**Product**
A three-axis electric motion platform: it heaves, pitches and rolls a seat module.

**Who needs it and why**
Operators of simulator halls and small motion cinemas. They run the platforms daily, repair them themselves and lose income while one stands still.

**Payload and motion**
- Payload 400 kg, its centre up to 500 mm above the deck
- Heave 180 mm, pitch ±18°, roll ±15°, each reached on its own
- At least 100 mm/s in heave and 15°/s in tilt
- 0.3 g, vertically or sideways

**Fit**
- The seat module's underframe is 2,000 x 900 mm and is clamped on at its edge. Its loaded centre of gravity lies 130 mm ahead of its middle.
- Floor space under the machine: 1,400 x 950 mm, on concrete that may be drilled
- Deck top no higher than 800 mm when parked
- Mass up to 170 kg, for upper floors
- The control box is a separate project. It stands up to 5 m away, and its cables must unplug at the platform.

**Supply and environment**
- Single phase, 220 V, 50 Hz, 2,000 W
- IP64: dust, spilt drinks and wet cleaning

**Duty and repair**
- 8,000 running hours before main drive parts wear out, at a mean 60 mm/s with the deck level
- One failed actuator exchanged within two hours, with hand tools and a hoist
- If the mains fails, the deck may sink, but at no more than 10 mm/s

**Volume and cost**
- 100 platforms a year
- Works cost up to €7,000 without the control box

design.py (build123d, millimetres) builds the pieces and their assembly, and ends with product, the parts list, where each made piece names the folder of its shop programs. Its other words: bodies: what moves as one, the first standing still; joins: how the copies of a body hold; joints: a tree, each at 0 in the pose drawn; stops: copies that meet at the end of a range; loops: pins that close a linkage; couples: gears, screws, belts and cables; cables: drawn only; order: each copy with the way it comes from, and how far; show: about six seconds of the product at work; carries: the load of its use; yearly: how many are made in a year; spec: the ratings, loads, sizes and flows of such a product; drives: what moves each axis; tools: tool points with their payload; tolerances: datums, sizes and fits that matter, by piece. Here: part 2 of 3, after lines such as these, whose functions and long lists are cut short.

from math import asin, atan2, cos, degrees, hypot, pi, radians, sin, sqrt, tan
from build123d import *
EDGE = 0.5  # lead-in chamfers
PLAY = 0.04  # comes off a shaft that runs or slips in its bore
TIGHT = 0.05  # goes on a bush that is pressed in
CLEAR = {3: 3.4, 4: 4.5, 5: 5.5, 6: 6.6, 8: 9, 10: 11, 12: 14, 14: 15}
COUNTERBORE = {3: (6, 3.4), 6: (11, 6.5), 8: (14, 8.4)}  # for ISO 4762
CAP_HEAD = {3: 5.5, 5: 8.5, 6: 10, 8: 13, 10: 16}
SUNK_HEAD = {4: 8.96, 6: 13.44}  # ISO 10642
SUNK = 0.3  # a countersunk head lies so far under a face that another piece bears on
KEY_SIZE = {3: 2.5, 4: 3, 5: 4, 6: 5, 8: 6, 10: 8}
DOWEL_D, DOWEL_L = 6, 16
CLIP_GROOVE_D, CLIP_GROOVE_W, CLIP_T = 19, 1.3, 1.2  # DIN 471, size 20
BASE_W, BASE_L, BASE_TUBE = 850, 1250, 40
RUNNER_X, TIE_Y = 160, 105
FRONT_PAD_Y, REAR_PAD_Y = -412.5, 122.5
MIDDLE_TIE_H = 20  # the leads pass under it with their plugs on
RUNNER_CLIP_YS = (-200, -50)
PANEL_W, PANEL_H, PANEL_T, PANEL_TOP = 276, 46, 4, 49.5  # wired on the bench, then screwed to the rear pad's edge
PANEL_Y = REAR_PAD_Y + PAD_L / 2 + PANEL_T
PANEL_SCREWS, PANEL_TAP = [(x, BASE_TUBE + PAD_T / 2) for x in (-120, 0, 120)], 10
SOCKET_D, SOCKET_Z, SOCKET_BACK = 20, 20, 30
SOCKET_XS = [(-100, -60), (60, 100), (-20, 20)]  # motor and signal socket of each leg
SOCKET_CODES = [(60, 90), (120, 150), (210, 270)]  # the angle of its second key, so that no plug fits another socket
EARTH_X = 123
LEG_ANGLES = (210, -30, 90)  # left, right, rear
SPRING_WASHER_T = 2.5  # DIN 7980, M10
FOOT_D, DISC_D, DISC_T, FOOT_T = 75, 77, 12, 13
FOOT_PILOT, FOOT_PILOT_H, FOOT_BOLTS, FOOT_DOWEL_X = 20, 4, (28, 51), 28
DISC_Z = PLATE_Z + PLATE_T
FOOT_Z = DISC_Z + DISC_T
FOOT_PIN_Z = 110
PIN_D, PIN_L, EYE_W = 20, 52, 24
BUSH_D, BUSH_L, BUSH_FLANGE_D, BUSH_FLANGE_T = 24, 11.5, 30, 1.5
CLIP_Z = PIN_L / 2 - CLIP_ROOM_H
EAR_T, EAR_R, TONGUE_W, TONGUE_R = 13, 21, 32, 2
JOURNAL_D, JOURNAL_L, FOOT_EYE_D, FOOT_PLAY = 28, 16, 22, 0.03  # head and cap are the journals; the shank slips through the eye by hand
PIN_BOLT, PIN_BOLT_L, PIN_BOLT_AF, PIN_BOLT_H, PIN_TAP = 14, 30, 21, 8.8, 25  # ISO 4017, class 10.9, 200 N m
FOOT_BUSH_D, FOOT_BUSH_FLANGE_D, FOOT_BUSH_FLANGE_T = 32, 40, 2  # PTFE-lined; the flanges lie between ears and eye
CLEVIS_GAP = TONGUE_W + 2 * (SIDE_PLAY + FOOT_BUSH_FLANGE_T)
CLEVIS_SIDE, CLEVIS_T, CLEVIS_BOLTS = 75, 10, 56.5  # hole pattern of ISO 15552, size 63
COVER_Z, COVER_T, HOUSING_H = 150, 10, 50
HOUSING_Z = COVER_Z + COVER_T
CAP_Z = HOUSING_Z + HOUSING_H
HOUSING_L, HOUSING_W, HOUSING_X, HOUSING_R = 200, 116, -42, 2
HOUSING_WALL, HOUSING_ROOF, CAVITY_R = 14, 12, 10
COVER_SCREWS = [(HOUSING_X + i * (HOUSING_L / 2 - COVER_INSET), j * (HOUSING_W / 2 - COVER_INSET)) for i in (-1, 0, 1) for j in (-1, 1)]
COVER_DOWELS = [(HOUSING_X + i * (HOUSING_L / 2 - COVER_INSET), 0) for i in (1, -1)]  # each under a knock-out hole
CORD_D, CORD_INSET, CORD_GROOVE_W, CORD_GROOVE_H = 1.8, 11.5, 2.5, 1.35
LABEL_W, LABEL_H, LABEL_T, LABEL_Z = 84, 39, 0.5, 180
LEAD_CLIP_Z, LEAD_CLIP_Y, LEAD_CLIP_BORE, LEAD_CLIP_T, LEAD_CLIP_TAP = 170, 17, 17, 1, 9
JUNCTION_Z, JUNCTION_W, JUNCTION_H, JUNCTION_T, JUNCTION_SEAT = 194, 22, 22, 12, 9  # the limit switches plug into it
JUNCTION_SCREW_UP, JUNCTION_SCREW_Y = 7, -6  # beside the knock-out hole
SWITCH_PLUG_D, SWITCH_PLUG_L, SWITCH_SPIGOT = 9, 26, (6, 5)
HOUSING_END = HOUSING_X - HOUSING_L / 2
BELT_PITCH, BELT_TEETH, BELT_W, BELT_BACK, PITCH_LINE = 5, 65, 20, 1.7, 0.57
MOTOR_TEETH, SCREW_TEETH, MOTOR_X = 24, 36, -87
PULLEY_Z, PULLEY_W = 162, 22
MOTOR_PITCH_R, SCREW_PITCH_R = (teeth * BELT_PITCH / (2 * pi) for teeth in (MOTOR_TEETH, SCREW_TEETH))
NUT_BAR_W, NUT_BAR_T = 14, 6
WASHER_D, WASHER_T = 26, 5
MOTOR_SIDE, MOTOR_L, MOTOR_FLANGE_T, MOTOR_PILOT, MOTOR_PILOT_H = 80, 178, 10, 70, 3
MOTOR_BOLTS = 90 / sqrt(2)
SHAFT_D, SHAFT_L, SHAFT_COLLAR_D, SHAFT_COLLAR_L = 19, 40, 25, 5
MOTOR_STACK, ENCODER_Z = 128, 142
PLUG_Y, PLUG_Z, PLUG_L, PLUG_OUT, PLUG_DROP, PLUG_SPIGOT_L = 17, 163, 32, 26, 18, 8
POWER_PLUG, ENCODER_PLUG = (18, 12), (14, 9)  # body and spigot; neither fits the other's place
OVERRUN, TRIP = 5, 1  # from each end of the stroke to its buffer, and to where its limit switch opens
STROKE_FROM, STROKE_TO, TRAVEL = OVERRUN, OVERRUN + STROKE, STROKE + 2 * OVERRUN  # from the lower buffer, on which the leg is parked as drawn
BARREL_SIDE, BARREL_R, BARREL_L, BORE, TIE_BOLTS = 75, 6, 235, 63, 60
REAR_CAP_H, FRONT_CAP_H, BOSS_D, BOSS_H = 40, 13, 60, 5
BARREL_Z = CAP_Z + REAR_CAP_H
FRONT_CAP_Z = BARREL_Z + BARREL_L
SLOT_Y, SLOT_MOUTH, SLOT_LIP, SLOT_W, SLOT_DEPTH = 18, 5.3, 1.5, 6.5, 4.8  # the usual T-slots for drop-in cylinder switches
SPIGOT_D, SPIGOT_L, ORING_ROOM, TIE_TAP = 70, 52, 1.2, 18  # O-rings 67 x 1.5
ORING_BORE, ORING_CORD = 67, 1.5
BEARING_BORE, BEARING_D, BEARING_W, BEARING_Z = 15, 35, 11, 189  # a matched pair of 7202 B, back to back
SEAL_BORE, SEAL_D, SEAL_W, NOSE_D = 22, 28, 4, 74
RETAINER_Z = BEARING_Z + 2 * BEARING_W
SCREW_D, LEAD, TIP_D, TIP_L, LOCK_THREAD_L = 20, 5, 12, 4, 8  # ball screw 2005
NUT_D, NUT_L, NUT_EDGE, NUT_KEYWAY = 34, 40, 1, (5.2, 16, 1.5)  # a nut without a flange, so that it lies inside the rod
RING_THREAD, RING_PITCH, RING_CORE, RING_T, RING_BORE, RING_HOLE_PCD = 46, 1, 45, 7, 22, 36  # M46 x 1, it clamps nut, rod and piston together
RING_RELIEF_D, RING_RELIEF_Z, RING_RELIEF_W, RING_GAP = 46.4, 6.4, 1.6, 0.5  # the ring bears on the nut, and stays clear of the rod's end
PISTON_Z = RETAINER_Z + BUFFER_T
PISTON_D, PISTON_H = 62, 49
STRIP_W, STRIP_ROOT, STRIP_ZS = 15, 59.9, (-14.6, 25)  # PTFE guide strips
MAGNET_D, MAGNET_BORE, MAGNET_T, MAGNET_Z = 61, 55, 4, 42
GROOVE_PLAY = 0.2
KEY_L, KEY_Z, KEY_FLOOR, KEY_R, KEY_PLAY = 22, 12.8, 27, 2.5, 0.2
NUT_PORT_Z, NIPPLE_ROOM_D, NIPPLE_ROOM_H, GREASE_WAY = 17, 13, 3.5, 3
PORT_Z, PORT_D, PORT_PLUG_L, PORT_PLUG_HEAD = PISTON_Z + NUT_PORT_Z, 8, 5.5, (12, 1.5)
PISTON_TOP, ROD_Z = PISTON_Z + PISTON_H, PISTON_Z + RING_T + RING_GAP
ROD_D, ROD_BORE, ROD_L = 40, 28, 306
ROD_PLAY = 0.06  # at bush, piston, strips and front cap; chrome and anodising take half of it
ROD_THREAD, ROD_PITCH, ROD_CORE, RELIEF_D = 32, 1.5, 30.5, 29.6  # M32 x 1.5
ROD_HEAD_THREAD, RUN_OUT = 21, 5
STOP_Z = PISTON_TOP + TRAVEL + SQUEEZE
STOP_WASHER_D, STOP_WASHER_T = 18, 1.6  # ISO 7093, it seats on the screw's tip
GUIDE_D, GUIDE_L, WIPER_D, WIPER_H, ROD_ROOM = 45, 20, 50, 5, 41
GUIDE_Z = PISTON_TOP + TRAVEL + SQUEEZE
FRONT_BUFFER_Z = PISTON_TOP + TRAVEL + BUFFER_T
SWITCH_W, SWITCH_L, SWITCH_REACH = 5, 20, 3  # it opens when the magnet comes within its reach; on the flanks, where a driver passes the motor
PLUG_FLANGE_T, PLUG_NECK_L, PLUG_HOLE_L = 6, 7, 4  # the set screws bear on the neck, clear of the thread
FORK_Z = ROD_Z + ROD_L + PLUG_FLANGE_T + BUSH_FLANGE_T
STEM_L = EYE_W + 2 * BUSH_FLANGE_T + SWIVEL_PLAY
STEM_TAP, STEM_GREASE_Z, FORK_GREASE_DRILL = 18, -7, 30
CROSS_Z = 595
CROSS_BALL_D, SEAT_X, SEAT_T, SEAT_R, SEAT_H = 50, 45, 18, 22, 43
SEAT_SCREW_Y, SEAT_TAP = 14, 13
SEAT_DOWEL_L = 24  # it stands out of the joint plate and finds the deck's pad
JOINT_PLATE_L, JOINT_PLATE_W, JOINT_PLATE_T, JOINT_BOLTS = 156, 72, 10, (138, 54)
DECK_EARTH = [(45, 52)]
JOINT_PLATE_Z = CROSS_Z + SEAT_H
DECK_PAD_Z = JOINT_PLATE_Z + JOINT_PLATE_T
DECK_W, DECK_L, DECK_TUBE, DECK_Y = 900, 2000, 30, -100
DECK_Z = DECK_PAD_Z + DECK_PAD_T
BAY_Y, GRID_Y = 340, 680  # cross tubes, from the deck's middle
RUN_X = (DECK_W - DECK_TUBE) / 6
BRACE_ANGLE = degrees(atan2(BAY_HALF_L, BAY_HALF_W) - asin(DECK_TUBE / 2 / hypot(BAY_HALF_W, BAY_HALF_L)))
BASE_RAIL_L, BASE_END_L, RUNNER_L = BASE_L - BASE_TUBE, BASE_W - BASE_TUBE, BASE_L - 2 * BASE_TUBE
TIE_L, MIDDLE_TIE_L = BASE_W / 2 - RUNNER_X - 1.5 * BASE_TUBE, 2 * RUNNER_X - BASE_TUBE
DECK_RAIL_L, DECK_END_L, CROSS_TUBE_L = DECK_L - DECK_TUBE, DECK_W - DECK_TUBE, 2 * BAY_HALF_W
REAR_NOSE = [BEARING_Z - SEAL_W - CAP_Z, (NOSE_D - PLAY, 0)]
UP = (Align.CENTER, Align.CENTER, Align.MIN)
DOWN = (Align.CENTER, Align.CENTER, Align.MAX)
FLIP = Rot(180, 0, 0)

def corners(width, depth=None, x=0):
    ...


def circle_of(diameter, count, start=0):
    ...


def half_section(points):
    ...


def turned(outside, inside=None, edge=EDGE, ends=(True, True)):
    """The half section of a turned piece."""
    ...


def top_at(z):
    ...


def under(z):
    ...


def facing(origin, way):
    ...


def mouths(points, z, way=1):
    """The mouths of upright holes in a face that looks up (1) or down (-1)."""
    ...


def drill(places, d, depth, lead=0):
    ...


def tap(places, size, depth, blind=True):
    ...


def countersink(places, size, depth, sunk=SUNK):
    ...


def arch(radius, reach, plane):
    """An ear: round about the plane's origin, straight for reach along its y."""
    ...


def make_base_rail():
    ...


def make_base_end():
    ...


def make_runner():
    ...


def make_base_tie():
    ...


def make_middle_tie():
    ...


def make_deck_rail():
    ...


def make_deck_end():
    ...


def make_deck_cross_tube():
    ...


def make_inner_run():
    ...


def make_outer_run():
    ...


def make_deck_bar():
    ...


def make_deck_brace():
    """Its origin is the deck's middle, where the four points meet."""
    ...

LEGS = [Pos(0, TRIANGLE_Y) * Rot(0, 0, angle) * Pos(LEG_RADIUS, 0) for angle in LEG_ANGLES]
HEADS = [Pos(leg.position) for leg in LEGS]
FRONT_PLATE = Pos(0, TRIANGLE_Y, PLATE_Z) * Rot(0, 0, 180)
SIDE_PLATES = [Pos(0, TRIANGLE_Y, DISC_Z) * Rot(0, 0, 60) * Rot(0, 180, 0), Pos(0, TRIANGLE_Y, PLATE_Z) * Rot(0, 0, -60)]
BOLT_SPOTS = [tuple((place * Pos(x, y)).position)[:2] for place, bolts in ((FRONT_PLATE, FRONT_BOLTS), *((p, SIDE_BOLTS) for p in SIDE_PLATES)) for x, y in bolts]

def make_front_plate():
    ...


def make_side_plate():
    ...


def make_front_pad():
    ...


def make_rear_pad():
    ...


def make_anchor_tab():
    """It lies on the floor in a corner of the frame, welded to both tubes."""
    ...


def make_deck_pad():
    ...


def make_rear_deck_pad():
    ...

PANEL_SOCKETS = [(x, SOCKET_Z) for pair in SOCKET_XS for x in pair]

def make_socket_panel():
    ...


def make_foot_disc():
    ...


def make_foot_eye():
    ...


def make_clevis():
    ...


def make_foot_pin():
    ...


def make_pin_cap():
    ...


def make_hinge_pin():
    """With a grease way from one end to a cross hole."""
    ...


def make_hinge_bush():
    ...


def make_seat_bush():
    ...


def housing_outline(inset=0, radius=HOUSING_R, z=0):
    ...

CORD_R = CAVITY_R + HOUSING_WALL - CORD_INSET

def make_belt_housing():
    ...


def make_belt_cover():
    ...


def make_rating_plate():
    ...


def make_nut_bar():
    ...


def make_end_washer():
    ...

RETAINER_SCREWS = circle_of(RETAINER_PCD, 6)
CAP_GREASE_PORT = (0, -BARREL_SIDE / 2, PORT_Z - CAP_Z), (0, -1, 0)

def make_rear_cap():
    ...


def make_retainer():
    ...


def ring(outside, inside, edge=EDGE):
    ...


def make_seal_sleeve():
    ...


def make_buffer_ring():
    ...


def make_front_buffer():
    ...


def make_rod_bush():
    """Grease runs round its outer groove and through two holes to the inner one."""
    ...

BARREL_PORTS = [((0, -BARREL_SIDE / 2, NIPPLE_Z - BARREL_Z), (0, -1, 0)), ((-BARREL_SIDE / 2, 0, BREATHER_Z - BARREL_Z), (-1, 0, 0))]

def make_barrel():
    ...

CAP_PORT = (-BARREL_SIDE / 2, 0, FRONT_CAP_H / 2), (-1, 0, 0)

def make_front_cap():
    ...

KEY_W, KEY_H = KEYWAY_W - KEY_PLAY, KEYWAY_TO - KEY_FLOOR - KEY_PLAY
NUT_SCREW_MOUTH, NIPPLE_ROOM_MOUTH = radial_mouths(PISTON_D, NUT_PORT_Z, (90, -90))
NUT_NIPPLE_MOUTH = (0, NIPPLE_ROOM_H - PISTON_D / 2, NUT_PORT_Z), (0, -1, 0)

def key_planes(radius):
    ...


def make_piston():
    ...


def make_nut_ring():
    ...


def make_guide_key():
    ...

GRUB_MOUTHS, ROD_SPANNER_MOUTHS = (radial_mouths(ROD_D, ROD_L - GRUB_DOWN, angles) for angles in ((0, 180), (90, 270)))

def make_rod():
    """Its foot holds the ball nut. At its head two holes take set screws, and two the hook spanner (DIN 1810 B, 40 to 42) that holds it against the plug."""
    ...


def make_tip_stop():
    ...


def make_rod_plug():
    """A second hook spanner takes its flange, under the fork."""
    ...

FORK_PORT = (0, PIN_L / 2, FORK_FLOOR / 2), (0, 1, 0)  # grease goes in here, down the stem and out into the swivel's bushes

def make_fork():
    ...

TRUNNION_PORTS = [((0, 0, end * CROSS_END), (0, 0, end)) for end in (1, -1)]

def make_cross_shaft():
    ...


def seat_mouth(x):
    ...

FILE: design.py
def make_seat():
    with BuildPart() as piece:
        extrude(arch(SEAT_R, SEAT_H, Plane.XY), amount=SEAT_T)
        drill([under(0), top_at(SEAT_T)], BUSH_D, SEAT_T / 2, EDGE)
        tap([facing(*seat_mouth(side * SEAT_SCREW_Y)) for side in (1, -1)], 6, SEAT_TAP)
        drill([facing(*seat_mouth(0))], DOWEL_D, DOWEL_L / 2 + 2)
    return piece.part


SEAT_SCREWS = corners(2 * SEAT_X + SEAT_T, 2 * SEAT_SCREW_Y)
SEAT_DOWELS = circle_of(2 * SEAT_X + SEAT_T, 2)


def make_joint_plate():
    with BuildPart() as piece:
        with BuildSketch():
            RectangleRounded(JOINT_PLATE_L, JOINT_PLATE_W, 3)
        extrude(amount=JOINT_PLATE_T)
        drill(mouths(corners(*JOINT_BOLTS), JOINT_PLATE_T), CLEAR[8], JOINT_PLATE_T)
        countersink(mouths(SEAT_SCREWS, JOINT_PLATE_T), 6, JOINT_PLATE_T)
        drill(mouths(SEAT_DOWELS, JOINT_PLATE_T), DOWEL_D, JOINT_PLATE_T)
    return piece.part


# ---- Bought: drive
def motor_outline(side, notch, z):
    """A square with its corners scalloped round the flange screws."""
    with BuildSketch(top_at(z)) as outline:
        Rectangle(side, side)
        with Locations(*corners(MOTOR_SIDE)):
            RectangleRounded(2 * notch, 2 * notch, 6, mode=Mode.SUBTRACT)
    return outline.sketch


ROTOR_D, ROTOR_FROM, ROTOR_TO = 40, 25, 120
MOTOR_KEY, MOTOR_KEY_L, MOTOR_KEY_Z, SCREW_KEY, SCREW_KEY_L = 6, 25, -22, 5, 16  # DIN 6885
KEY_SINK = {5: 3, 6: 3.5}


def plug_mouths():
    return [facing((-MOTOR_SIDE / 2, side * PLUG_Y, PLUG_Z), (-1, 0, 0)) for side in (-1, 1)]


def make_motor():
    notch = 16
    with BuildPart() as piece:
        with BuildSketch():
            RectangleRounded(MOTOR_SIDE, MOTOR_SIDE, 5)
        extrude(amount=MOTOR_FLANGE_T)
        Cylinder(MOTOR_PILOT / 2, MOTOR_PILOT_H, align=DOWN)
        extrude(motor_outline(MOTOR_SIDE - 2, notch, 0), amount=MOTOR_L - 2)
        for z, height in ((MOTOR_FLANGE_T, 10), (MOTOR_STACK, ENCODER_Z - MOTOR_STACK - 1), (ENCODER_Z, MOTOR_L - ENCODER_Z)):
            extrude(motor_outline(MOTOR_SIDE, notch, z), amount=height)
        chamfer(piece.edges().group_by(Axis.Z)[-1], 1.5)
        with BuildSketch(top_at(MOTOR_FLANGE_T + 10)):  # ribs along the stator
            with PolarLocations(0, 4), Locations(*[(MOTOR_SIDE / 2 - 1, y) for y in (-22, 22)]):
                Rectangle(2, 4)
            with Locations(*[(x, side * (MOTOR_SIDE / 2 - 1)) for x in (-11, 0, 11) for side in (1, -1)]):
                Rectangle(4, 2)
        extrude(amount=MOTOR_STACK - MOTOR_FLANGE_T - 10)
        with Locations((1 - MOTOR_SIDE / 2, 0, 80)):  # pad of the nameplate
            Box(1.6, 34, 66)
        drill(mouths(circle_of(62, 4, 45), MOTOR_L), 6, 2)  # sunk screws of the encoder cover
        drill(mouths(corners(MOTOR_BOLTS), MOTOR_FLANGE_T), CLEAR[6], MOTOR_FLANGE_T)
        with BuildSketch(top_at(MOTOR_L)):  # field of the warning label
            RectangleRounded(32, 32, 2)
        extrude(amount=-0.4, mode=Mode.SUBTRACT)
        for mouth, (_, spigot) in zip(plug_mouths(), (POWER_PLUG, ENCODER_PLUG)):
            with Locations(mouth):
                Cylinder(spigot / 2, PLUG_SPIGOT_L, align=UP)
        drill([under(-MOTOR_PILOT_H)], SHAFT_COLLAR_D + 0.1, ROTOR_TO + 15 + MOTOR_PILOT_H)
        drill([under(ROTOR_FROM - 0.1)], ROTOR_D + 1, ROTOR_TO - ROTOR_FROM + 0.2)
    return piece.part


def key_outline(width, length, plane):
    with BuildSketch(plane) as outline:
        SlotOverall(length, width, rotation=90)
    return outline.sketch


def key_seat(shaft, width, z):
    return Plane(origin=(0, shaft / 2 - KEY_SINK[width], z), x_dir=(1, 0, 0), z_dir=(0, 1, 0))


def make_rotor():
    with BuildPart() as piece:
        revolve(turned([-SHAFT_L, (SHAFT_D, -SHAFT_COLLAR_L), (SHAFT_COLLAR_D, ROTOR_FROM), (ROTOR_D, ROTOR_TO), (SHAFT_COLLAR_D, ROTOR_TO + 14)]), Axis.Z)
        extrude(key_outline(MOTOR_KEY, MOTOR_KEY_L, key_seat(SHAFT_D, MOTOR_KEY, MOTOR_KEY_Z)), amount=MOTOR_KEY, mode=Mode.SUBTRACT)
        drill([under(-SHAFT_L)], 6, STEM_TAP)
    return piece.part


def shaft_key(width, length):
    with BuildPart() as piece:
        extrude(key_outline(width, length, Plane.XY), amount=width)
    return piece.part


def pulley_outline(teeth, start):
    tip = teeth * BELT_PITCH / (2 * pi) - PITCH_LINE
    with BuildSketch() as outline:
        Circle(tip)
        with PolarLocations(tip + 0.4, teeth, start):
            SlotOverall(5.2, 3.3, mode=Mode.SUBTRACT)
    return outline.sketch


def keyed_bore(bore, width):
    with BuildSketch() as outline:
        Circle(bore / 2)
        Rectangle(width, bore / 2 + width - KEY_SINK[width] + 0.3, align=(Align.CENTER, Align.MIN))
    return outline.sketch


MOTOR_PULLEY_TOP = CAP_Z - SHAFT_COLLAR_L - PULLEY_Z
MOTOR_WASHER_Z = CAP_Z - SHAFT_L - 0.3


def make_motor_pulley():
    with BuildPart() as piece:
        extrude(pulley_outline(MOTOR_TEETH, 180 / MOTOR_TEETH), amount=PULLEY_W)
        with Locations((0, 0, -1), (0, 0, PULLEY_W)):
            Cylinder(22, 1, align=UP)
        Cylinder(15.5, MOTOR_PULLEY_TOP, align=UP)
        extrude(keyed_bore(SHAFT_D, MOTOR_KEY), amount=MOTOR_PULLEY_TOP, mode=Mode.SUBTRACT)
        drill([under(-1)], WASHER_D + 1, MOTOR_WASHER_Z - PULLEY_Z + 1)
    return piece.part


def make_screw_pulley():
    with BuildPart() as piece:
        extrude(pulley_outline(SCREW_TEETH, 0), amount=PULLEY_W)
        extrude(keyed_bore(BEARING_BORE, SCREW_KEY), amount=PULLEY_W, mode=Mode.SUBTRACT)
    return piece.part


def belt_loop(offset):
    with BuildSketch() as loop:
        big, small = SCREW_PITCH_R + offset, MOTOR_PITCH_R + offset
        s = (big - small) / MOTOR_X
        c = sqrt(1 - s * s)
        with BuildLine():
            a = ThreePointArc((big * s, -big * c), (big, 0), (big * s, big * c))
            b = ThreePointArc((MOTOR_X + small * s, small * c), (MOTOR_X - small, 0), (MOTOR_X + small * s, -small * c))
            Line(a @ 1, b @ 0)
            Line(b @ 1, a @ 0)
        make_face()
    return loop.sketch


def belt_teeth():
    """Where the teeth stand on the pitch line, each with its x pointing outward."""
    lean = asin((SCREW_PITCH_R - MOTOR_PITCH_R) / -MOTOR_X)
    wrap, span, half = SCREW_PITCH_R * (pi / 2 + lean), -MOTOR_X * cos(lean), []
    for k in range(BELT_TEETH // 2 + 1):
        s = k * BELT_PITCH
        if s < wrap + span:
            half.append((0, min(s, wrap) / SCREW_PITCH_R, SCREW_PITCH_R, max(s - wrap, 0)))
        else:
            half.append((MOTOR_X, pi - (BELT_TEETH * BELT_PITCH / 2 - s) / MOTOR_PITCH_R, MOTOR_PITCH_R, 0))
    return [Pos(x, 0) * Rot(0, 0, side * degrees(turn)) * Pos(r, side * along) for x, turn, r, along in half for side in (1, -1) if turn or side > 0]


def make_belt():
    with BuildPart() as piece:
        with BuildSketch():
            with Locations(*[tooth * Pos(-1.1, 0) for tooth in belt_teeth()]):
                SlotOverall(3, 2.8)
            add(belt_loop(BELT_BACK - PITCH_LINE) - belt_loop(-PITCH_LINE))
        extrude(amount=BELT_W)
    return piece.part


SCREW_END = PULLEY_Z - LOCK_THREAD_L - RETAINER_Z
SCREW_TIP = STOP_Z + TIP_L - RETAINER_Z
SCREW_KEY_Z = PULLEY_Z + PULLEY_W / 2 - RETAINER_Z


def make_ball_screw():
    with BuildPart() as piece:
        revolve(turned([SCREW_END, (BEARING_BORE, 0), (SCREW_D, SCREW_TIP - TIP_L), (TIP_D - PLAY, SCREW_TIP)], edge=0.3), Axis.Z)
        extrude(key_outline(SCREW_KEY, SCREW_KEY_L, key_seat(BEARING_BORE, SCREW_KEY, SCREW_KEY_Z)), amount=SCREW_KEY, mode=Mode.SUBTRACT)
        drill([top_at(SCREW_TIP)], 6, 12)
        extrude(hex_socket(6, SCREW_END), amount=6, mode=Mode.SUBTRACT)  # to hold it against its nut
    return piece.part


def make_ball_nut():
    width, length, depth = NUT_KEYWAY
    with BuildPart() as piece:
        revolve(turned([0, (NUT_D - PLAY, NUT_L)], [0, (SCREW_D + 0.1, NUT_L)], NUT_EDGE), Axis.Z)
        extrude(key_outline(width, length, Plane((0, NUT_D / 2 - depth, NUT_PORT_Z - RING_T), (1, 0, 0), (0, 1, 0))), amount=depth, mode=Mode.SUBTRACT)
        drill([facing((0, -NUT_D / 2, NUT_PORT_Z - RING_T), (0, -1, 0))], 2, NUT_D / 2)
    return piece.part


def make_inner_ring():
    return ring([0, (22.6, BEARING_W)], [0, (BEARING_BORE, BEARING_W)], 0.3)


def make_outer_ring():
    return ring([0, (BEARING_D, BEARING_W)], [0, (27.6, 0.6), (22.7, BEARING_W - 0.6), (27.6, BEARING_W)], 0.3)


LOCKNUT_T = 7


def make_locknut():
    with BuildPart() as piece:
        revolve(turned([0, (25, LOCKNUT_T)], [0, (BEARING_BORE, LOCKNUT_T)]), Axis.Z)
        with PolarLocations(12.5, 4):
            Box(4, 4, LOCKNUT_T, align=UP, mode=Mode.SUBTRACT)
    return piece.part


# ---- Bought: seals, guides and sensors
def lip_seal(bore, outside, height):
    """A case with a lip that leans in to the shaft."""
    r, big = bore / 2, outside / 2
    with BuildPart() as piece:
        revolve(half_section([(big, 0), (big, height), (big - 1, height), (big - 1, 1.2), (r + 1.4, 1.2), (r + 0.6, height - 1), (r, height - 1), (r, height - 1.8),
                              (r + 0.6, 0)]), Axis.Z)
    return piece.part


def make_dust_seal():
    return lip_seal(SEAL_BORE, SEAL_D, SEAL_W)


def make_wiper():
    """Its outer bead is squeezed in the cap."""
    r, big = (ROD_D - ROD_PLAY) / 2, WIPER_D / 2
    with BuildPart() as piece:
        revolve(half_section([(r + 1, 0), (big, 0), (big + 0.6, 1.5), (big + 0.6, WIPER_H - 2), (big, WIPER_H - 1), (big, WIPER_H), (r + 2.5, WIPER_H),
                              (r + 0.6, WIPER_H + 3), (r, WIPER_H + 3), (r, WIPER_H + 2), (r + 1, 3.5), (r, 1.5), (r, 1)]), Axis.Z)
    return piece.part


def make_o_ring():
    with BuildPart() as piece:
        Torus((ORING_BORE + ORING_CORD) / 2, ORING_CORD / 2)
    return piece.part


def make_cover_cord():
    with BuildPart() as piece:
        with BuildSketch(Plane.YZ.offset(HOUSING_X)):
            with Locations((HOUSING_W / 2 - CORD_INSET, 0)):
                Circle(CORD_D / 2)
        sweep(path=housing_outline(CORD_INSET, CORD_R).wire())
    return piece.part


def make_foot_bush():
    return ring([-FOOT_BUSH_FLANGE_T, (FOOT_BUSH_FLANGE_D, 0), (FOOT_BUSH_D + TIGHT, EAR_T)], [-FOOT_BUSH_FLANGE_T, (JOURNAL_D, EAR_T)], 0.3)


def make_port_plug():
    """Its rib seals in the barrel's spigot."""
    (head, height), r = PORT_PLUG_HEAD, PORT_D / 2
    rib = [(r - EDGE, -PORT_PLUG_L), (r + 0.3, 1 - PORT_PLUG_L), (r + 0.3, 2 - PORT_PLUG_L), (r, 2.5 - PORT_PLUG_L)]
    with BuildPart() as piece:
        revolve(half_section([(0, -PORT_PLUG_L), *rib, (r, 0), (head / 2, 0), (head / 2, height - EDGE), (head / 2 - EDGE, height), (0, height)]), Axis.Z)
    return piece.part


def split_ring(outside, bore, width):
    with BuildPart() as piece:
        Cylinder(outside / 2, width, align=UP)
        Cylinder(bore / 2, width, align=UP, mode=Mode.SUBTRACT)
        with Locations((outside / 2, 0, 0)):
            Box(10, 2, width, align=UP, mode=Mode.SUBTRACT)
    return piece.part


def make_guide_strip():
    return split_ring(BORE - ROD_PLAY, STRIP_ROOT, STRIP_W)


def make_magnet():
    return split_ring(MAGNET_D, MAGNET_BORE, MAGNET_T)


def make_limit_switch():
    """It drops in through the slot's mouth."""
    with BuildPart() as piece:
        Box(SWITCH_W, SWITCH_L, SLOT_DEPTH, align=UP)
        extrude(hex_socket(1.5, SLOT_DEPTH), amount=-1.5, mode=Mode.SUBTRACT)
    return piece.part


NIPPLE_SHANK, BREATHER_SHANK = 5, 4


def fitting(hole, across=8, shank=NIPPLE_SHANK):
    """A flush M6 grease nipple or breather."""
    with BuildPart() as piece:
        with BuildSketch():
            RegularPolygon(across / 2, 6, major_radius=False)
        extrude(amount=2.5)
        Cylinder(3, shank, align=DOWN)
        with Locations((0, 0, 2.5)):
            Cone(hole / 2, 2.8, 1.5, align=DOWN, mode=Mode.SUBTRACT)
        drill([top_at(2.5)], hole, shank + 2.5)
    return piece.part


# ---- Bought: fasteners
def hex_socket(across, z):
    with BuildSketch(top_at(z)) as socket:
        RegularPolygon(across / 2, 6, major_radius=False)
    return socket.sketch


def cap_screw(size, length):
    with BuildPart() as piece:
        revolve(turned([-length, (size, 0)], ends=(True, False)), Axis.Z)
        revolve(turned([0, (CAP_HEAD[size], size)], edge=size / 10, ends=(False, True)), Axis.Z)
        extrude(hex_socket(KEY_SIZE[size], size), amount=-0.55 * size, mode=Mode.SUBTRACT)
    return piece.part


def make_pin_bolt():
    with BuildPart() as piece:
        revolve(turned([0, (PIN_BOLT_AF / cos(radians(30)), PIN_BOLT_H)], edge=1.3), Axis.Z)
        extrude(hex_socket(PIN_BOLT_AF, 0), amount=PIN_BOLT_H, mode=Mode.INTERSECT)
        revolve(turned([-PIN_BOLT_L, (PIN_BOLT, 0)], ends=(True, False)), Axis.Z)
    return piece.part


def sunk_screw(size, length):
    r, head = size / 2, SUNK_HEAD[size] / 2
    with BuildPart() as piece:
        revolve(half_section([(0, 0), (0, -length), (r - EDGE, -length), (r, EDGE - length), (r, r - head), (head, 0)]), Axis.Z)
        extrude(hex_socket({4: 2.5, 6: 4}[size], 0), amount=-0.44 * size, mode=Mode.SUBTRACT)
    return piece.part


def button_screw(size, length):
    head, height = {4: 7.6, 5: 9.5, 6: 10.5}[size] / 2, 0.55 * size
    with BuildPart() as piece:
        revolve(turned([-length, (size, 0)], ends=(True, False)), Axis.Z)
        with BuildSketch(Plane.XZ):
            with BuildLine():
                Polyline((0.4 * size, height), (0, height), (0, 0), (head, 0), (head, 0.4))
                RadiusArc((head, 0.4), (0.4 * size, height), -size)
            make_face()
        revolve(axis=Axis.Z)
        extrude(hex_socket({4: 2.5, 5: 3, 6: 4}[size], height), amount=-0.35 * size, mode=Mode.SUBTRACT)
    return piece.part


def grub_screw(size, length):
    with BuildPart() as piece:
        revolve(turned([-length, (size, 0)], ends=(True, False)), Axis.Z)
        extrude(hex_socket(size / 2, 0), amount=-size / 2, mode=Mode.SUBTRACT)
    return piece.part


def make_spring_washer():
    with BuildPart() as piece:
        Cylinder(CAP_HEAD[10] / 2, SPRING_WASHER_T, align=UP)
        Cylinder(5.1, SPRING_WASHER_T, align=UP, mode=Mode.SUBTRACT)
        Box(CAP_HEAD[10], 0.8, SPRING_WASHER_T, align=(Align.MIN, Align.CENTER, Align.MIN), mode=Mode.SUBTRACT)
    return piece.part


def make_stop_washer():
    return ring([0, (STOP_WASHER_D, STOP_WASHER_T)], [0, (6.4, STOP_WASHER_T)], 0.2)


def dowel(length):
    return ring([0, (DOWEL_D, length)], None, 0.6)


def make_circlip():
    r = CLIP_GROOVE_D / 2
    with BuildPart() as piece:
        with BuildSketch():
            with Locations((0, -0.5)):
                Circle(r + 2.1)
            with Locations((0, r + 1.5)):
                RectangleRounded(9, 4.6, 1.5)
            Circle(r, mode=Mode.SUBTRACT)
            Rectangle(1.5, PIN_D, align=(Align.CENTER, Align.MIN), mode=Mode.SUBTRACT)
            with Locations((-2.6, r + 1.8), (2.6, r + 1.8)):
                Circle(1, mode=Mode.SUBTRACT)
        extrude(amount=CLIP_T)
    return piece.part


# ---- Bought: wiring
def angled_plug(body, spigot):
    with BuildPart() as piece:
        revolve(turned([0, (body, 12), (body - 3, PLUG_L + 2)], edge=1), Axis.Z)
        with Locations(facing((0, 0, PLUG_OUT), (1, 0, 0))):
            Cylinder(spigot / 2, PLUG_DROP, align=UP)
        drill([under(0)], spigot, PLUG_SPIGOT_L)
    return piece.part


JUNCTION_SOCKETS = [facing((0, side * JUNCTION_W / 2, JUNCTION_T / 2), (0, side, 0)) for side in (-1, 1)]

def make_switch_junction():
    """A moulded tee: a socket to each side, and its lead downward."""
    with BuildPart() as piece:
        with BuildSketch():
            with Locations((2, 0)):
                RectangleRounded(JUNCTION_H, JUNCTION_W, 3)
        extrude(amount=JUNCTION_T)
        with Locations(*JUNCTION_SOCKETS):
            Cylinder(SWITCH_SPIGOT[0] / 2, SWITCH_SPIGOT[1], align=UP)
        drill(mouths([(JUNCTION_SCREW_UP, JUNCTION_SCREW_Y)], JUNCTION_T), CLEAR[4], JUNCTION_T)
        drill(mouths([(JUNCTION_SCREW_UP, JUNCTION_SCREW_Y)], JUNCTION_T), 8, JUNCTION_T - JUNCTION_SEAT)
    return piece.part


def make_switch_plug():
    with BuildPart() as piece:
        revolve(turned([0, (SWITCH_PLUG_D, 10), (SWITCH_PLUG_D - 2, SWITCH_PLUG_L)]), Axis.Z)
        drill([under(0)], *SWITCH_SPIGOT)
    return piece.part


def make_lead_clip():
    r = LEAD_CLIP_BORE / 2
    with BuildPart() as piece:
        with BuildSketch(Plane.YZ):
            with Locations((0, r + LEAD_CLIP_T)):
                Circle(r + LEAD_CLIP_T)
            Rectangle(LEAD_CLIP_Y + 6, 2 * LEAD_CLIP_T, align=(Align.MIN, Align.MIN))
            with Locations((0, r + LEAD_CLIP_T)):
                Circle(r, mode=Mode.SUBTRACT)
        extrude(amount=6, both=True)
        drill(mouths([(0, LEAD_CLIP_Y)], 2 * LEAD_CLIP_T), CLEAR[4], 2 * LEAD_CLIP_T)
    return piece.part


POWER_PINS = [(spot, 2, length) for spot, length in zip(corners(6), (9, 6, 6, 6))]  # the earth pin leads
SIGNAL_PINS = [(spot, 1, 6) for spot in circle_of(9, 9) + circle_of(3.4, 3)]


def socket(pins, code):
    with BuildPart() as piece:
        revolve(turned([-SOCKET_BACK, (SOCKET_D - 3, -10), (SOCKET_D, 0), (SOCKET_D + 4, 2), (SOCKET_D, 9)]), Axis.Z)
        drill([top_at(9)], SOCKET_D - 4, 10)
        with Locations(Rot(0, 0, 0), Rot(0, 0, code)), Locations((0, SOCKET_D / 2 - 2, -1)):  # the keys
            Box(2, 2, 9, align=UP)
        for (x, y), d, length in pins:
            with Locations((x, y, -1)):
                Cylinder(d / 2, length, align=UP)
    return piece.part


def hex_nut(size, across, height):
    with BuildPart() as piece:
        with BuildSketch():
            RegularPolygon(across / 2, 6, major_radius=False)
            Circle(size / 2, mode=Mode.SUBTRACT)
        extrude(amount=height)
    return piece.part


def make_earth_lug():
    with BuildPart() as piece:
        with BuildSketch():
            Circle(5)
            Rectangle(13, 5, align=(Align.MIN, Align.CENTER))
            Circle(2.65, mode=Mode.SUBTRACT)
        extrude(amount=1)
    return piece.part


# ---- Places
def on_legs(*places):
    return [leg * place for leg in LEGS for place in places]


def on_heads(*places):
    return [head * place for head in HEADS for place in places]


def at(z, points=((0, 0),), turn=Rot(0, 0, 0)):
    return [Pos(x, y, z) * turn for x, y in points]


def across_pin(z, y):
    """Two places on a pin's axis, y from its middle, with their z pointing inward."""
    return [Pos(0, y, z) * Rot(90, 0, 0), Pos(0, -y, z) * Rot(-90, 0, 0)]


def pointing(origin, way):
    return facing(origin, way).location


def on_base(x, y, turn=0):
    return Pos(x, y, BASE_TUBE / 2) * Rot(0, 0, turn)


def on_deck(x, y, turn=0):
    return Pos(x, DECK_Y + y, DECK_Z + DECK_TUBE / 2) * Rot(0, 0, turn)


MOTOR = Pos(MOTOR_X, 0, CAP_Z)
PANEL = Pos(0, PANEL_Y, 0) * Rot(90, 0, 0)
SEATS = [Pos(0, 0, CROSS_Z) * Rot(0, 0, turn) * Rot(90, 0, 0) * Pos(0, 0, SEAT_X) for turn in (90, -90)]
END_FACE, JUNCTION = (Plane(origin=(HOUSING_END, 0, z), x_dir=(0, 0, 1), z_dir=(-1, 0, 0)).location for z in (LEAD_CLIP_Z, JUNCTION_Z))
PLUGS = [MOTOR * Plane(mouth.origin, (0, 0, -1), (-1, 0, 0)).location for mouth in plug_mouths()]
PISTON, CROSS = Pos(0, 0, PISTON_Z), Pos(0, 0, CROSS_Z) * Rot(0, 90, 0)
MAGNET_MIDDLE = PISTON_Z + MAGNET_Z + (MAGNET_T + GROOVE_PLAY) / 2
SWITCH_SPOTS = [(side, MAGNET_MIDDLE + end + side * (TRIP + SWITCH_REACH)) for side, end in ((-1, STROKE_FROM), (1, STROKE_TO))]
SWITCHES = [Plane((-SLOT_Y, side * (BARREL_SIDE / 2 - SLOT_DEPTH), z), (1, 0, 0), (0, side, 0)).location for side, z in SWITCH_SPOTS]
SOCKETS = [[PANEL * Pos(x, SOCKET_Z) * FLIP for x in pair] for pair in SOCKET_XS]
SIDES = (-1, 1)
RUNNER_CLIPS = [Plane((s * MIDDLE_TIE_L / 2, y, BASE_TUBE / 2 + LEAD_CLIP_Y), (0, s, 0), (-s, 0, 0)).location for s in SIDES for y in RUNNER_CLIP_YS]
LEAD_CLIPS = on_legs(END_FACE) + RUNNER_CLIPS
ANCHOR_TABS = [Pos(s * (BASE_W / 2 - BASE_TUBE), y) * Rot(0, 0, 45 + s * 45) for y in (BASE_TUBE - BASE_L / 2, TIE_Y + BASE_TUBE / 2) for s in SIDES]
FOOT_PIN = Pos(0, 0, FOOT_PIN_Z) * Rot(-90, 0, 0)


def copies(piece, places):
    return [place * piece for place in places]


if __name__ == "__main__":
    assembly = Compound(children=[
        *copies(make_base_rail(), [on_base(s * BASE_END_L / 2, 0, -s * 90) for s in SIDES]),  # Base rail
        *copies(make_base_end(), [on_base(0, s * BASE_RAIL_L / 2, 90 - s * 90) for s in SIDES]),  # Base end
        *copies(make_runner(), [on_base(-RUNNER_X, 0, 90) * FLIP, on_base(RUNNER_X, 0, 90)]),  # Runner
        *copies(make_base_tie(), [on_base(s * (RUNNER_X + (BASE_TUBE + TIE_L) / 2), y) for y in (FRONT_PAD_Y, TIE_Y) for s in SIDES]),  # Base tie
        Pos(0, TIE_Y, BASE_TUBE - MIDDLE_TIE_H / 2) * make_middle_tie(),  # Middle tie-1
        *copies(make_anchor_tab(), ANCHOR_TABS),  # Anchor tab
        Pos(0, FRONT_PAD_Y, BASE_TUBE) * make_front_pad(),  # Front pad-1
        Pos(0, REAR_PAD_Y, BASE_TUBE) * make_rear_pad(),  # Rear pad-1
        PANEL * make_socket_panel(),  # Socket panel-1
        *copies(button_screw(4, 12), [PANEL * Pos(x, z) * FLIP for x, z in PANEL_SCREWS]),  # Panel screw
        FRONT_PLATE * make_front_plate(),  # Front plate-1
        *copies(make_side_plate(), SIDE_PLATES),  # Side plate
        *copies(make_spring_washer(), at(DISC_Z, BOLT_SPOTS)),  # Spring washer
        *copies(cap_screw(10, 25), at(DISC_Z + SPRING_WASHER_T, BOLT_SPOTS)),  # Plate bolt
        *copies(make_foot_disc(), on_legs(*at(DISC_Z))),  # Foot disc
        *copies(make_foot_eye(), on_legs(*at(FOOT_Z))),  # Foot eye
        *copies(dowel(DOWEL_L), on_legs(*at(FOOT_Z - DOWEL_L / 2, [(FOOT_DOWEL_X, 0)]))),  # Foot dowel
        *copies(cap_screw(8, 16), on_legs(*at(FOOT_Z + FOOT_T - COUNTERBORE[8][1], corners(*FOOT_BOLTS)))),  # Foot screw
        *copies(make_foot_bush(), on_legs(*[place * FLIP for place in across_pin(FOOT_PIN_Z, CLEVIS_GAP / 2)])),  # Foot bush
        *copies(make_hinge_bush(), on_heads(*across_pin(CROSS_Z, EYE_W / 2))),  # Hinge bush
        *copies(make_hinge_bush(), on_heads(Pos(0, 0, FORK_Z - BUSH_FLANGE_T) * FLIP, Pos(0, 0, FORK_Z - BUSH_FLANGE_T - EYE_W))),  # Hinge bush
        *copies(make_foot_pin(), on_legs(FOOT_PIN)),  # Foot pin
        *copies(make_pin_cap(), on_legs(FOOT_PIN * Pos(0, 0, TONGUE_W / 2))),  # Pin cap
        *copies(make_pin_bolt(), on_legs(FOOT_PIN * Pos(0, 0, TONGUE_W / 2 + JOURNAL_L))),  # Pin bolt
        *copies(make_hinge_pin(), on_heads(Pos(0, 0, CROSS_Z) * Rot(-90, 0, 0))),  # Hinge pin
        *copies(make_circlip(), on_heads(*across_pin(CROSS_Z, CLIP_Z + CLIP_T))),  # Circlip
        *copies(fitting(2), on_heads(across_pin(CROSS_Z, PIN_L / 2)[0] * FLIP)),  # Pin nipple
        *copies(fitting(2), on_heads(*[CROSS * pointing(*port) for port in TRUNNION_PORTS])),  # Pin nipple
        *copies(fitting(2), on_heads(Pos(0, 0, FORK_Z) * pointing(*FORK_PORT))),  # Pin nipple
        *copies(fitting(2), on_legs(Pos(0, 0, FRONT_CAP_Z) * pointing(*CAP_PORT))),  # Pin nipple
        *copies(make_clevis(), on_legs(*at(COVER_Z))),  # Clevis
        *copies(cap_screw(8, 20), on_legs(*at(COVER_Z - CLEVIS_T, corners(CLEVIS_BOLTS), FLIP))),  # Clevis screw
        *copies(make_belt_cover(), on_legs(*at(COVER_Z))),  # Belt cover
        *copies(cap_screw(5, 20), on_legs(*at(COVER_Z, COVER_SCREWS, FLIP))),  # Cover screw
        *copies(dowel(DOWEL_L), on_legs(*at(HOUSING_Z - DOWEL_L / 2, COVER_DOWELS))),  # Cover dowel
        *copies(make_cover_cord(), on_legs(*at(HOUSING_Z + CORD_GROOVE_H / 2))),  # Cover cord
        *copies(make_belt_housing(), on_legs(*at(HOUSING_Z))),  # Belt housing
        *copies(make_rating_plate(), on_legs(Plane.YZ.location * Pos(0, LABEL_Z, HOUSING_END + HOUSING_L))),  # Rating plate
        *copies(make_motor(), on_legs(MOTOR)),  # Motor
        *copies(make_rotor(), on_legs(MOTOR)),  # Motor rotor
        *copies(cap_screw(6, 30), on_legs(*at(CAP_Z + MOTOR_FLANGE_T, corners(MOTOR_BOLTS, x=MOTOR_X)))),  # Motor screw
        *copies(make_nut_bar(), on_legs(*at(CAP_Z - HOUSING_ROOF - NUT_BAR_T, [(MOTOR_X, s * MOTOR_BOLTS / 2) for s in SIDES]))),  # Nut bar
        *copies(shaft_key(MOTOR_KEY, MOTOR_KEY_L), on_legs(MOTOR * key_seat(SHAFT_D, MOTOR_KEY, MOTOR_KEY_Z).location)),  # Motor key
        *copies(make_motor_pulley(), on_legs(Pos(MOTOR_X, 0, PULLEY_Z))),  # Motor pulley
        *copies(make_end_washer(), on_legs(Pos(MOTOR_X, 0, MOTOR_WASHER_Z) * FLIP) + on_heads(Pos(0, 0, FORK_Z - STEM_L) * FLIP)),  # End washer
        *copies(sunk_screw(6, 20), on_legs(Pos(MOTOR_X, 0, MOTOR_WASHER_Z - WASHER_T) * FLIP) + on_heads(Pos(0, 0, FORK_Z - STEM_L - WASHER_T) * FLIP)),  # End screw
        *copies(make_belt(), on_legs(*at(PULLEY_Z + (PULLEY_W - BELT_W) / 2))),  # Belt
        *copies(make_screw_pulley(), on_legs(*at(PULLEY_Z))),  # Screw pulley
        *copies(shaft_key(SCREW_KEY, SCREW_KEY_L), on_legs(key_seat(BEARING_BORE, SCREW_KEY, RETAINER_Z + SCREW_KEY_Z).location)),  # Screw key
        *copies(make_locknut(), on_legs(*at(PULLEY_Z - LOCKNUT_T))),  # Locknut
        *copies(make_seal_sleeve(), on_legs(*at(PULLEY_Z + PULLEY_W))),  # Seal sleeve
        *copies(make_dust_seal(), on_legs(*at(BEARING_Z - SEAL_W))),  # Dust seal
        *copies(make_inner_ring(), on_legs(*at(BEARING_Z), *at(BEARING_Z + BEARING_W))),  # Bearing inner ring
        *copies(make_outer_ring(), on_legs(*at(BEARING_Z), *at(BEARING_Z + BEARING_W))),  # Bearing outer ring
        *copies(make_rear_cap(), on_legs(*at(CAP_Z))),  # Rear cap
        *copies(make_retainer(), on_legs(*at(RETAINER_Z))),  # Retainer
        *copies(sunk_screw(4, 20), on_legs(*at(CAP_Z + REAR_NOSE[0] + SUNK, RETAINER_SCREWS, FLIP))),  # Retainer screw
        *copies(make_buffer_ring(), on_legs(*at(RETAINER_Z))),  # Buffer ring
        *copies(make_front_buffer(), on_legs(*at(FRONT_BUFFER_Z, turn=FLIP))),  # Front buffer
        *copies(make_ball_screw(), on_legs(*at(RETAINER_Z))),  # Ball screw
        *copies(make_ball_nut(), on_legs(*at(PISTON_Z + RING_T))),  # Ball nut
        *copies(make_nut_ring(), on_legs(PISTON)),  # Nut ring
        *copies(grub_screw(5, 12), on_legs(PISTON * pointing(*NUT_SCREW_MOUTH) * Pos(0, 0, 12 + (NUT_D - PISTON_D) / 2 - NUT_KEYWAY[2]))),  # Nut screw
        *copies(make_piston(), on_legs(PISTON)),  # Piston
        *copies(fitting(2), on_legs(PISTON * pointing(*NUT_NIPPLE_MOUTH))),  # Nut nipple
        *copies(make_port_plug(), on_legs(Pos(0, 0, CAP_Z) * pointing(*CAP_GREASE_PORT))),  # Port plug
        *copies(make_guide_strip(), on_legs(*[PISTON * Pos(0, 0, z + GROOVE_PLAY / 2) * Rot(0, 0, 45) for z in STRIP_ZS])),  # Guide strip
        *copies(make_magnet(), on_legs(*at(MAGNET_MIDDLE - MAGNET_T / 2))),  # Magnet
        *copies(make_guide_key(), on_legs(*[PISTON * plane.location for plane in key_planes(KEY_FLOOR)])),  # Guide key
        *copies(cap_screw(3, 8), on_legs(*[PISTON * plane.location for plane in key_planes(KEY_FLOOR + KEY_H - COUNTERBORE[3][1])])),  # Key screw
        *copies(make_tip_stop(), on_legs(*at(STOP_Z))),  # Tip stop
        *copies(make_stop_washer(), on_legs(*at(STOP_Z + TIP_L))),  # Stop washer
        *copies(button_screw(6, 12), on_legs(*at(STOP_Z + TIP_L + STOP_WASHER_T))),  # Stop screw
        *copies(make_rod(), on_legs(*at(ROD_Z))),  # Rod
        *copies(make_barrel(), on_legs(*at(BARREL_Z))),  # Barrel
        *copies(make_o_ring(), on_legs(*at(BARREL_Z - SPIGOT_L - ORING_ROOM / 2), *at(FRONT_CAP_Z - ORING_ROOM / 2))),  # O-ring
        *copies(cap_screw(6, 65), on_legs(*at(CAP_Z - HOUSING_ROOF, corners(TIE_BOLTS), FLIP))),  # Tie screw
        *copies(fitting(2, 10), on_legs(Pos(0, 0, BARREL_Z) * pointing(*BARREL_PORTS[0]))),  # Barrel nipple
        *copies(fitting(3, shank=BREATHER_SHANK), on_legs(Pos(0, 0, BARREL_Z) * pointing(*BARREL_PORTS[1]))),  # Breather
        *copies(make_limit_switch(), on_legs(*SWITCHES)),  # Limit switch
        *copies(make_front_cap(), on_legs(*at(FRONT_CAP_Z))),  # Front cap
        *copies(cap_screw(6, 20), on_legs(*at(FRONT_CAP_Z + FRONT_CAP_H - COUNTERBORE[6][1], corners(TIE_BOLTS)))),  # Cap screw
        *copies(make_rod_bush(), on_legs(*at(GUIDE_Z))),  # Rod bush
        *copies(make_wiper(), on_legs(*at(FRONT_CAP_Z + FRONT_CAP_H + BOSS_H - WIPER_H))),  # Wiper
        *copies(make_rod_plug(), on_legs(*at(ROD_Z + ROD_L))),  # Rod plug
        *copies(grub_screw(4, 5), on_legs(*[Pos(0, 0, ROD_Z) * pointing(*mouth) * Pos(0, 0, 5 + (RELIEF_D - ROD_D) / 2) for mouth in GRUB_MOUTHS])),  # Rod set screw
        *copies(make_fork(), on_heads(*at(FORK_Z))),  # Fork
        *copies(make_cross_shaft(), on_heads(CROSS)),  # Cross shaft
        *copies(make_seat(), on_heads(*SEATS)),  # Seat
        *copies(make_seat_bush(), on_heads(*SEATS)),  # Seat bush
        *copies(make_joint_plate(), on_heads(*at(JOINT_PLATE_Z))),  # Joint plate
        *copies(dowel(SEAT_DOWEL_L), on_heads(*at(JOINT_PLATE_Z - DOWEL_L / 2, SEAT_DOWELS))),  # Seat dowel
        *copies(sunk_screw(6, 20), on_heads(*at(DECK_PAD_Z - SUNK, SEAT_SCREWS))),  # Seat screw
        *copies(cap_screw(8, 20), on_heads(*at(JOINT_PLATE_Z, corners(*JOINT_BOLTS), FLIP))),  # Deck bolt
        *copies(make_deck_pad(), on_heads(*at(DECK_PAD_Z))[:2]),  # Deck pad
        HEADS[2] * Pos(0, 0, DECK_PAD_Z) * make_rear_deck_pad(),  # Rear deck pad-1
        *copies(make_deck_rail(), [on_deck(s * DECK_END_L / 2, 0, -s * 90) for s in SIDES]),  # Deck rail
        *copies(make_deck_end(), [on_deck(0, s * DECK_RAIL_L / 2, 90 - s * 90) for s in SIDES]),  # Deck end
        *copies(make_deck_cross_tube(), [on_deck(0, y) for y in (-GRID_Y, -BAY_Y, BAY_Y, GRID_Y)]),  # Deck cross tube
        *copies(make_inner_run(), [on_deck(x * RUN_X, y * (BAY_Y + GRID_Y) / 2, 90) for y in SIDES for x in SIDES]),  # Inner run
        *copies(make_outer_run(), [on_deck(x * RUN_X, y * (GRID_Y + DECK_RAIL_L / 2) / 2, 90) for y in SIDES for x in SIDES]),  # Outer run
        on_deck(0, 0, 90) * make_deck_bar(),  # Deck bar-1
        *copies(make_deck_brace(), [on_deck(0, 0, turn + s * BRACE_ANGLE) * Rot(90 - s * 90, 0, 0) for turn in (180, 0) for s in SIDES]),  # Deck brace
        *copies(angled_plug(*POWER_PLUG), on_legs(PLUGS[0])),  # Motor plug
        *copies(angled_plug(*ENCODER_PLUG), on_legs(PLUGS[1])),  # Encoder plug
        *copies(make_switch_junction(), on_legs(JUNCTION)),  # Switch junction
        *copies(button_screw(4, 16), on_legs(JUNCTION * Pos(JUNCTION_SCREW_UP, JUNCTION_SCREW_Y, JUNCTION_SEAT))),  # Junction screw
        *copies(make_switch_plug(), on_legs(*[JUNCTION * mouth.location for mouth in JUNCTION_SOCKETS])),  # Switch plug
        *copies(make_lead_clip(), LEAD_CLIPS),  # Lead clip
        *copies(button_screw(4, 8), [clip * Pos(0, LEAD_CLIP_Y, 2 * LEAD_CLIP_T) for clip in LEAD_CLIPS]),  # Clip screw
        SOCKETS[0][0] * socket(POWER_PINS, SOCKET_CODES[0][0]),  # Motor socket-1
        SOCKETS[1][0] * socket(POWER_PINS, SOCKET_CODES[1][0]),  # Motor socket B-1
        SOCKETS[2][0] * socket(POWER_PINS, SOCKET_CODES[2][0]),  # Motor socket C-1
        SOCKETS[0][1] * socket(SIGNAL_PINS, SOCKET_CODES[0][1]),  # Signal socket-1
        SOCKETS[1][1] * socket(SIGNAL_PINS, SOCKET_CODES[1][1]),  # Signal socket B-1
        SOCKETS[2][1] * socket(SIGNAL_PINS, SOCKET_CODES[2][1]),  # Signal socket C-1
        *copies(hex_nut(SOCKET_D, 23, 3), [PANEL * Pos(x, z, PANEL_T) for x, z in PANEL_SOCKETS]),  # Socket nut
        PANEL * Pos(EARTH_X, SOCKET_Z) * FLIP * button_screw(5, 12),  # Earth stud-1
        PANEL * Pos(EARTH_X, SOCKET_Z, PANEL_T) * Rot(0, 0, 90) * make_earth_lug(),  # Earth lug-1
        PANEL * Pos(EARTH_X, SOCKET_Z, PANEL_T + 1) * hex_nut(5, 8, 4.7),  # Earth nut-1
        HEADS[2] * at(DECK_Z, DECK_EARTH)[0] * button_screw(5, 20),  # Deck earth stud-1
        HEADS[2] * at(DECK_PAD_Z, DECK_EARTH, FLIP)[0] * hex_nut(5, 8, 4.7),  # Earth nut-2
    ])


# ---- The product
THREE = range(3)
ABOVE, BELOW = [0, 0, 1], [0, 0, -1]
PAINT, BLACK_STEEL, BLACK_ALLOY = "#26262a paint", "blackened steel", "#1b1c1f anodised aluminium"
S235, C45, ALLOY, FREE_STEEL = "mild steel S235", "steel C45", "aluminium 6061-T6", "free-cutting steel 11SMnPb30"


def of(name, leg, count=1, skip=0):
    return [f"{name}-{skip + leg * count + k + 1}" for k in range(count)]


def one(name, leg, skip=0):
    return of(name, leg, 1, skip)[0]


def every(leg, names):
    return [copy for name, count in names.items() for copy in of(name, leg, count)]


def spot(leg, x, y, z):
    return list((LEGS[leg] * Pos(x, y, z)).position)


def way(leg, x, y, z=0):
    return list(Vector(x, y, z).rotate(Axis.Z, LEG_ANGLES[leg]).normalized())


def thread(male, d, pitch, start, end):
    return {"male": male, "d": d, "pitch": pitch, "from": [0, 0, start], "to": [0, 0, end]}


def made(material, finish, *names, **more):
    return {name: {"folder": name.lower().replace(" ", "_"), "material": material, "finish": finish, **more} for name in names}


def bought(name, finish, material, grams, **more):
    return {"bought": name, "finish": finish, "material": material, "grams": grams, **more}


SERVO = "AC servo motor 750 W 220 V 4 A 3000 rpm 2.39 N m, 80 flange, with 17-bit encoder"
# With the payload centred the rear leg carries 1600 N: at a mean 60 mm/s and a load factor of 1.2, nut and bearings each last 10000 h.
BALL_SCREW = "ball screw 2005 C7 with cylindrical nut 34 x 40 of 4 circuits, 14.5 kN dynamic, 36 kN static; ends machined to order"
BEARING = "angular contact ball bearing 7202 B, 15 x 35 x 11, of a pair matched back to back with light preload (DBGA)"
FITTING_THREAD = [thread(True, 6, 1, 0, -NIPPLE_SHANK)]
SOCKET_THREAD = [thread(True, SOCKET_D, 1, 0, -10)]
CODINGS = {"": "A", " B": "B", " C": "C"}
PIECES = {
    **made(S235, PAINT, "Base rail", "Base end", "Runner", "Base tie", "Middle tie", "Anchor tab", "Front pad", "Rear pad", "Front plate", "Side plate", "Foot disc",
           "Deck rail", "Deck end", "Deck cross tube", "Inner run", "Outer run", "Deck bar", "Deck brace", "Deck pad", "Rear deck pad"),
    **made(S235, "zinc steel", "Socket panel"),
    **made("alloy steel 42CrMo4", BLACK_STEEL, "Foot eye", "Foot pin", "Pin cap"),
    **made(C45, BLACK_STEEL, "Clevis", "Hinge pin", "Fork", "Cross shaft", "Seat"),
    **made(S235, BLACK_STEEL, "Joint plate", "Nut bar"),
    **made(C45, "steel", "Seal sleeve"),
    **made(FREE_STEEL, BLACK_STEEL, "Retainer", "End washer"),
    **made("phosphor bronze", "bronze", "Hinge bush", "Seat bush", "Rod bush", "Guide key"),
    **made(ALLOY, BLACK_ALLOY, "Belt housing", "Belt cover", "Rear cap", "Front cap"),
    **made("aluminium 6063-T6", "#565d5a anodised aluminium", "Barrel"),
    **made("aluminium 5052-H32", "aluminium", "Rating plate"),
    **made("TPU", "#c9a94a plastic", "Buffer ring", "Front buffer"),
    **made("acetal (POM)", "white plastic", "Tip stop"),
    **made("aluminium 7075-T6", "aluminium", "Piston", threads=[thread(False, RING_THREAD, RING_PITCH, 0, RING_RELIEF_Z)]),
    **made(FREE_STEEL, BLACK_STEEL, "Nut ring", threads=[thread(True, RING_THREAD, RING_PITCH, 0, RING_T)]),
    **made(C45, "chrome", "Rod", threads=[thread(False, ROD_THREAD, ROD_PITCH, ROD_L - ROD_HEAD_THREAD, ROD_L)]),
    **made(FREE_STEEL, "zinc steel", "Rod plug", threads=[thread(True, ROD_THREAD, ROD_PITCH, PLUG_FLANGE_T - EYE_W, -PLUG_NECK_L)]),
    "Motor": bought(SERVO, "#1c1c1e paint", "aluminium", 2100),
    "Motor rotor": bought(SERVO, "steel", "steel", 900, threads=[thread(False, 6, 1, -SHAFT_L, STEM_TAP - SHAFT_L)]),
    "Ball screw": bought(BALL_SCREW, "steel", "steel", 665, threads=[thread(True, BEARING_BORE, 1, SCREW_END, SCREW_END + LOCK_THREAD_L + 1), thread(False, 6, 1, SCREW_TIP, SCREW_TIP - 12)]),
    "Ball nut": bought(BALL_SCREW, "steel", "steel", 170),
    "Bearing inner ring": bought(BEARING, "steel", "steel", 17),
    "Bearing outer ring": bought(BEARING, "steel", "steel", 28),
    "Locknut": bought("self-locking bearing nut M15 x 1, 25 x 7", BLACK_STEEL, "steel", 13, threads=[thread(False, BEARING_BORE, 1, 0, LOCKNUT_T)]),
    "Motor pulley": bought("timing pulley HTD 24-5M-20, flanged, bored to order: 19 with keyway and recess", "aluminium", "aluminium", 65),
    "Screw pulley": bought("timing pulley HTD 36-5M-20, bore 15 with keyway", "aluminium", "aluminium", 125),
    "Belt": bought("toothed belt HTD 325-5M-20", "black rubber", "rubber CR", 25),
    "Motor key": bought("parallel key DIN 6885 A 6x6x25", "steel", "steel", 7),
    "Screw key": bought("parallel key DIN 6885 A 5x5x16", "steel", "steel", 3),
    "Dust seal": bought("shaft seal G 22x28x4", "black rubber", "rubber NBR", 2),
    "Wiper": bought("rod wiper seal 40x50x5/8, rubber over a steel ring", "black rubber", "rubber NBR", 8),
    "O-ring": {"bought": "ORING 67x1.5", "finish": "black rubber", "material": "rubber NBR"},
    "Cover cord": bought("O-ring 160 x 1.8, laid in the groove", "black rubber", "rubber NBR", 2),
    "Guide strip": bought("bronze-filled PTFE guide strip 15 x 1.5 for bore 63", "#7a5c3a plastic", "PTFE", 13, flexible=True),
    "Magnet": bought("split magnet ring for pistons, rubber-bonded ferrite, 61 x 55 x 4", "dark grey rubber", "rubber NBR", 8),
    "Limit switch": bought("drop-in magnetic T-slot limit switch with its clamp, NPN normally closed, 24 V, with a short lead", "black plastic", "PA6", 5),
    "Pin nipple": bought("flush grease nipple DIN 3405 M6", BLACK_STEEL, "steel", 2, threads=FITTING_THREAD),
    "Nut nipple": bought("flush grease nipple DIN 3405 M6", BLACK_STEEL, "steel", 2, threads=FITTING_THREAD),

    "Port plug": bought("ribbed rubber stopper for a hole of 8", "black rubber", "rubber NBR", 0.6),
    "Foot bush": bought("flanged plain bush, steel-backed with a PTFE lining, 28 x 32 x 15, flange 40 x 2, 140 MPa", "dark grey steel", "steel", 28),
    "Barrel nipple": bought("flush grease nipple DIN 3405 M6", "zinc steel", "steel", 2, threads=FITTING_THREAD),
    "Breather": bought("sintered breather filter M6, splash-proof, 20 l/min", BLACK_STEEL, "steel", 2, threads=[thread(True, 6, 1, 0, -BREATHER_SHANK)]),
    "Spring washer": bought("spring washer DIN 7980 M10", BLACK_STEEL, "spring steel", 2.3),
    "Stop washer": bought("wide washer ISO 7093 M6", "zinc steel", "steel", 2.8),
    "Circlip": bought("circlip DIN 471 20x1.2", BLACK_STEEL, "spring steel", 1.3, flexible=True),
    "Motor plug": bought("keyed angled servo power plug, 3 poles and a leading earth, 250 V 15 A, IP65", "black plastic", "PA6", 20),
    "Encoder plug": bought("keyed angled encoder plug, 6 poles, screened, 30 V 2 A, IP65", "black plastic", "PA6", 12),
    "Switch junction": bought("moulded sensor tee with its lead, two keyed sockets of 3 poles, 24 V 3 A, IP67", "black plastic", "PA6", 9),
    "Switch plug": bought("keyed sensor plug of 3 poles, moulded on the switch's lead, 24 V 3 A, IP67", "black plastic", "PA6", 3),
    "Lead clip": bought("nylon P-clip 17 mm", "black plastic", "PA6", 2),
    **{"Motor socket" + suffix: bought(f"round panel socket, coding {code}, 3 poles and a leading earth bonded to the shell, 630 V 15 A, IP67, with back shell and cable clamp",
                                       "nickel", "zinc", 35, threads=SOCKET_THREAD) for suffix, code in CODINGS.items()},
    **{"Signal socket" + suffix: bought(f"round panel socket, coding {code}, 12 poles, 24 V 3 A, IP67, with back shell and cable clamp",
                                        "nickel", "zinc", 35, threads=SOCKET_THREAD) for suffix, code in CODINGS.items()},
    "Socket nut": bought("panel nut M20 x 1", "nickel", "brass", 4, threads=[thread(False, SOCKET_D, 1, 0, 3)]),
    "Earth lug": bought("ring terminal M5 for the earth wires", "brass", "brass", 1),
    **{name: {"bought": size, "finish": BLACK_STEEL} for name, size in {
        "Plate bolt": "ISO4762 M10x25", "Foot screw": "ISO4762 M8x16", "Clevis screw": "ISO4762 M8x20", "Deck bolt": "ISO4762 M8x20", "Cover screw": "ISO4762 M5x20",
        "Motor screw": "ISO4762 M6x30", "Tie screw": "ISO4762 M6x65", "Cap screw": "ISO4762 M6x20", "Nut screw": "ISO4026 M5x12", "Key screw": "ISO4762 M3x8",
        "End screw": "ISO10642 M6x20", "Seat screw": "ISO10642 M6x20", "Retainer screw": "ISO10642 M4x20", "Stop screw": "ISO7380 M6x12", "Clip screw": "ISO7380 M4x8",
        "Rod set screw": "ISO4026 M4x5", "Pin bolt": "ISO4017 M14x30", "Earth stud": "ISO7380 M5x12", "Deck earth stud": "ISO7380 M5x20", "Earth nut": "ISO4032 M5",
        "Foot dowel": "ISO2338 6x16", "Cover dowel": "ISO2338 6x16", "Seat dowel": "ISO2338 6x24", "Panel screw": "ISO7380 M4x12", "Junction screw": "ISO7380 M4x16"}.items()},
}
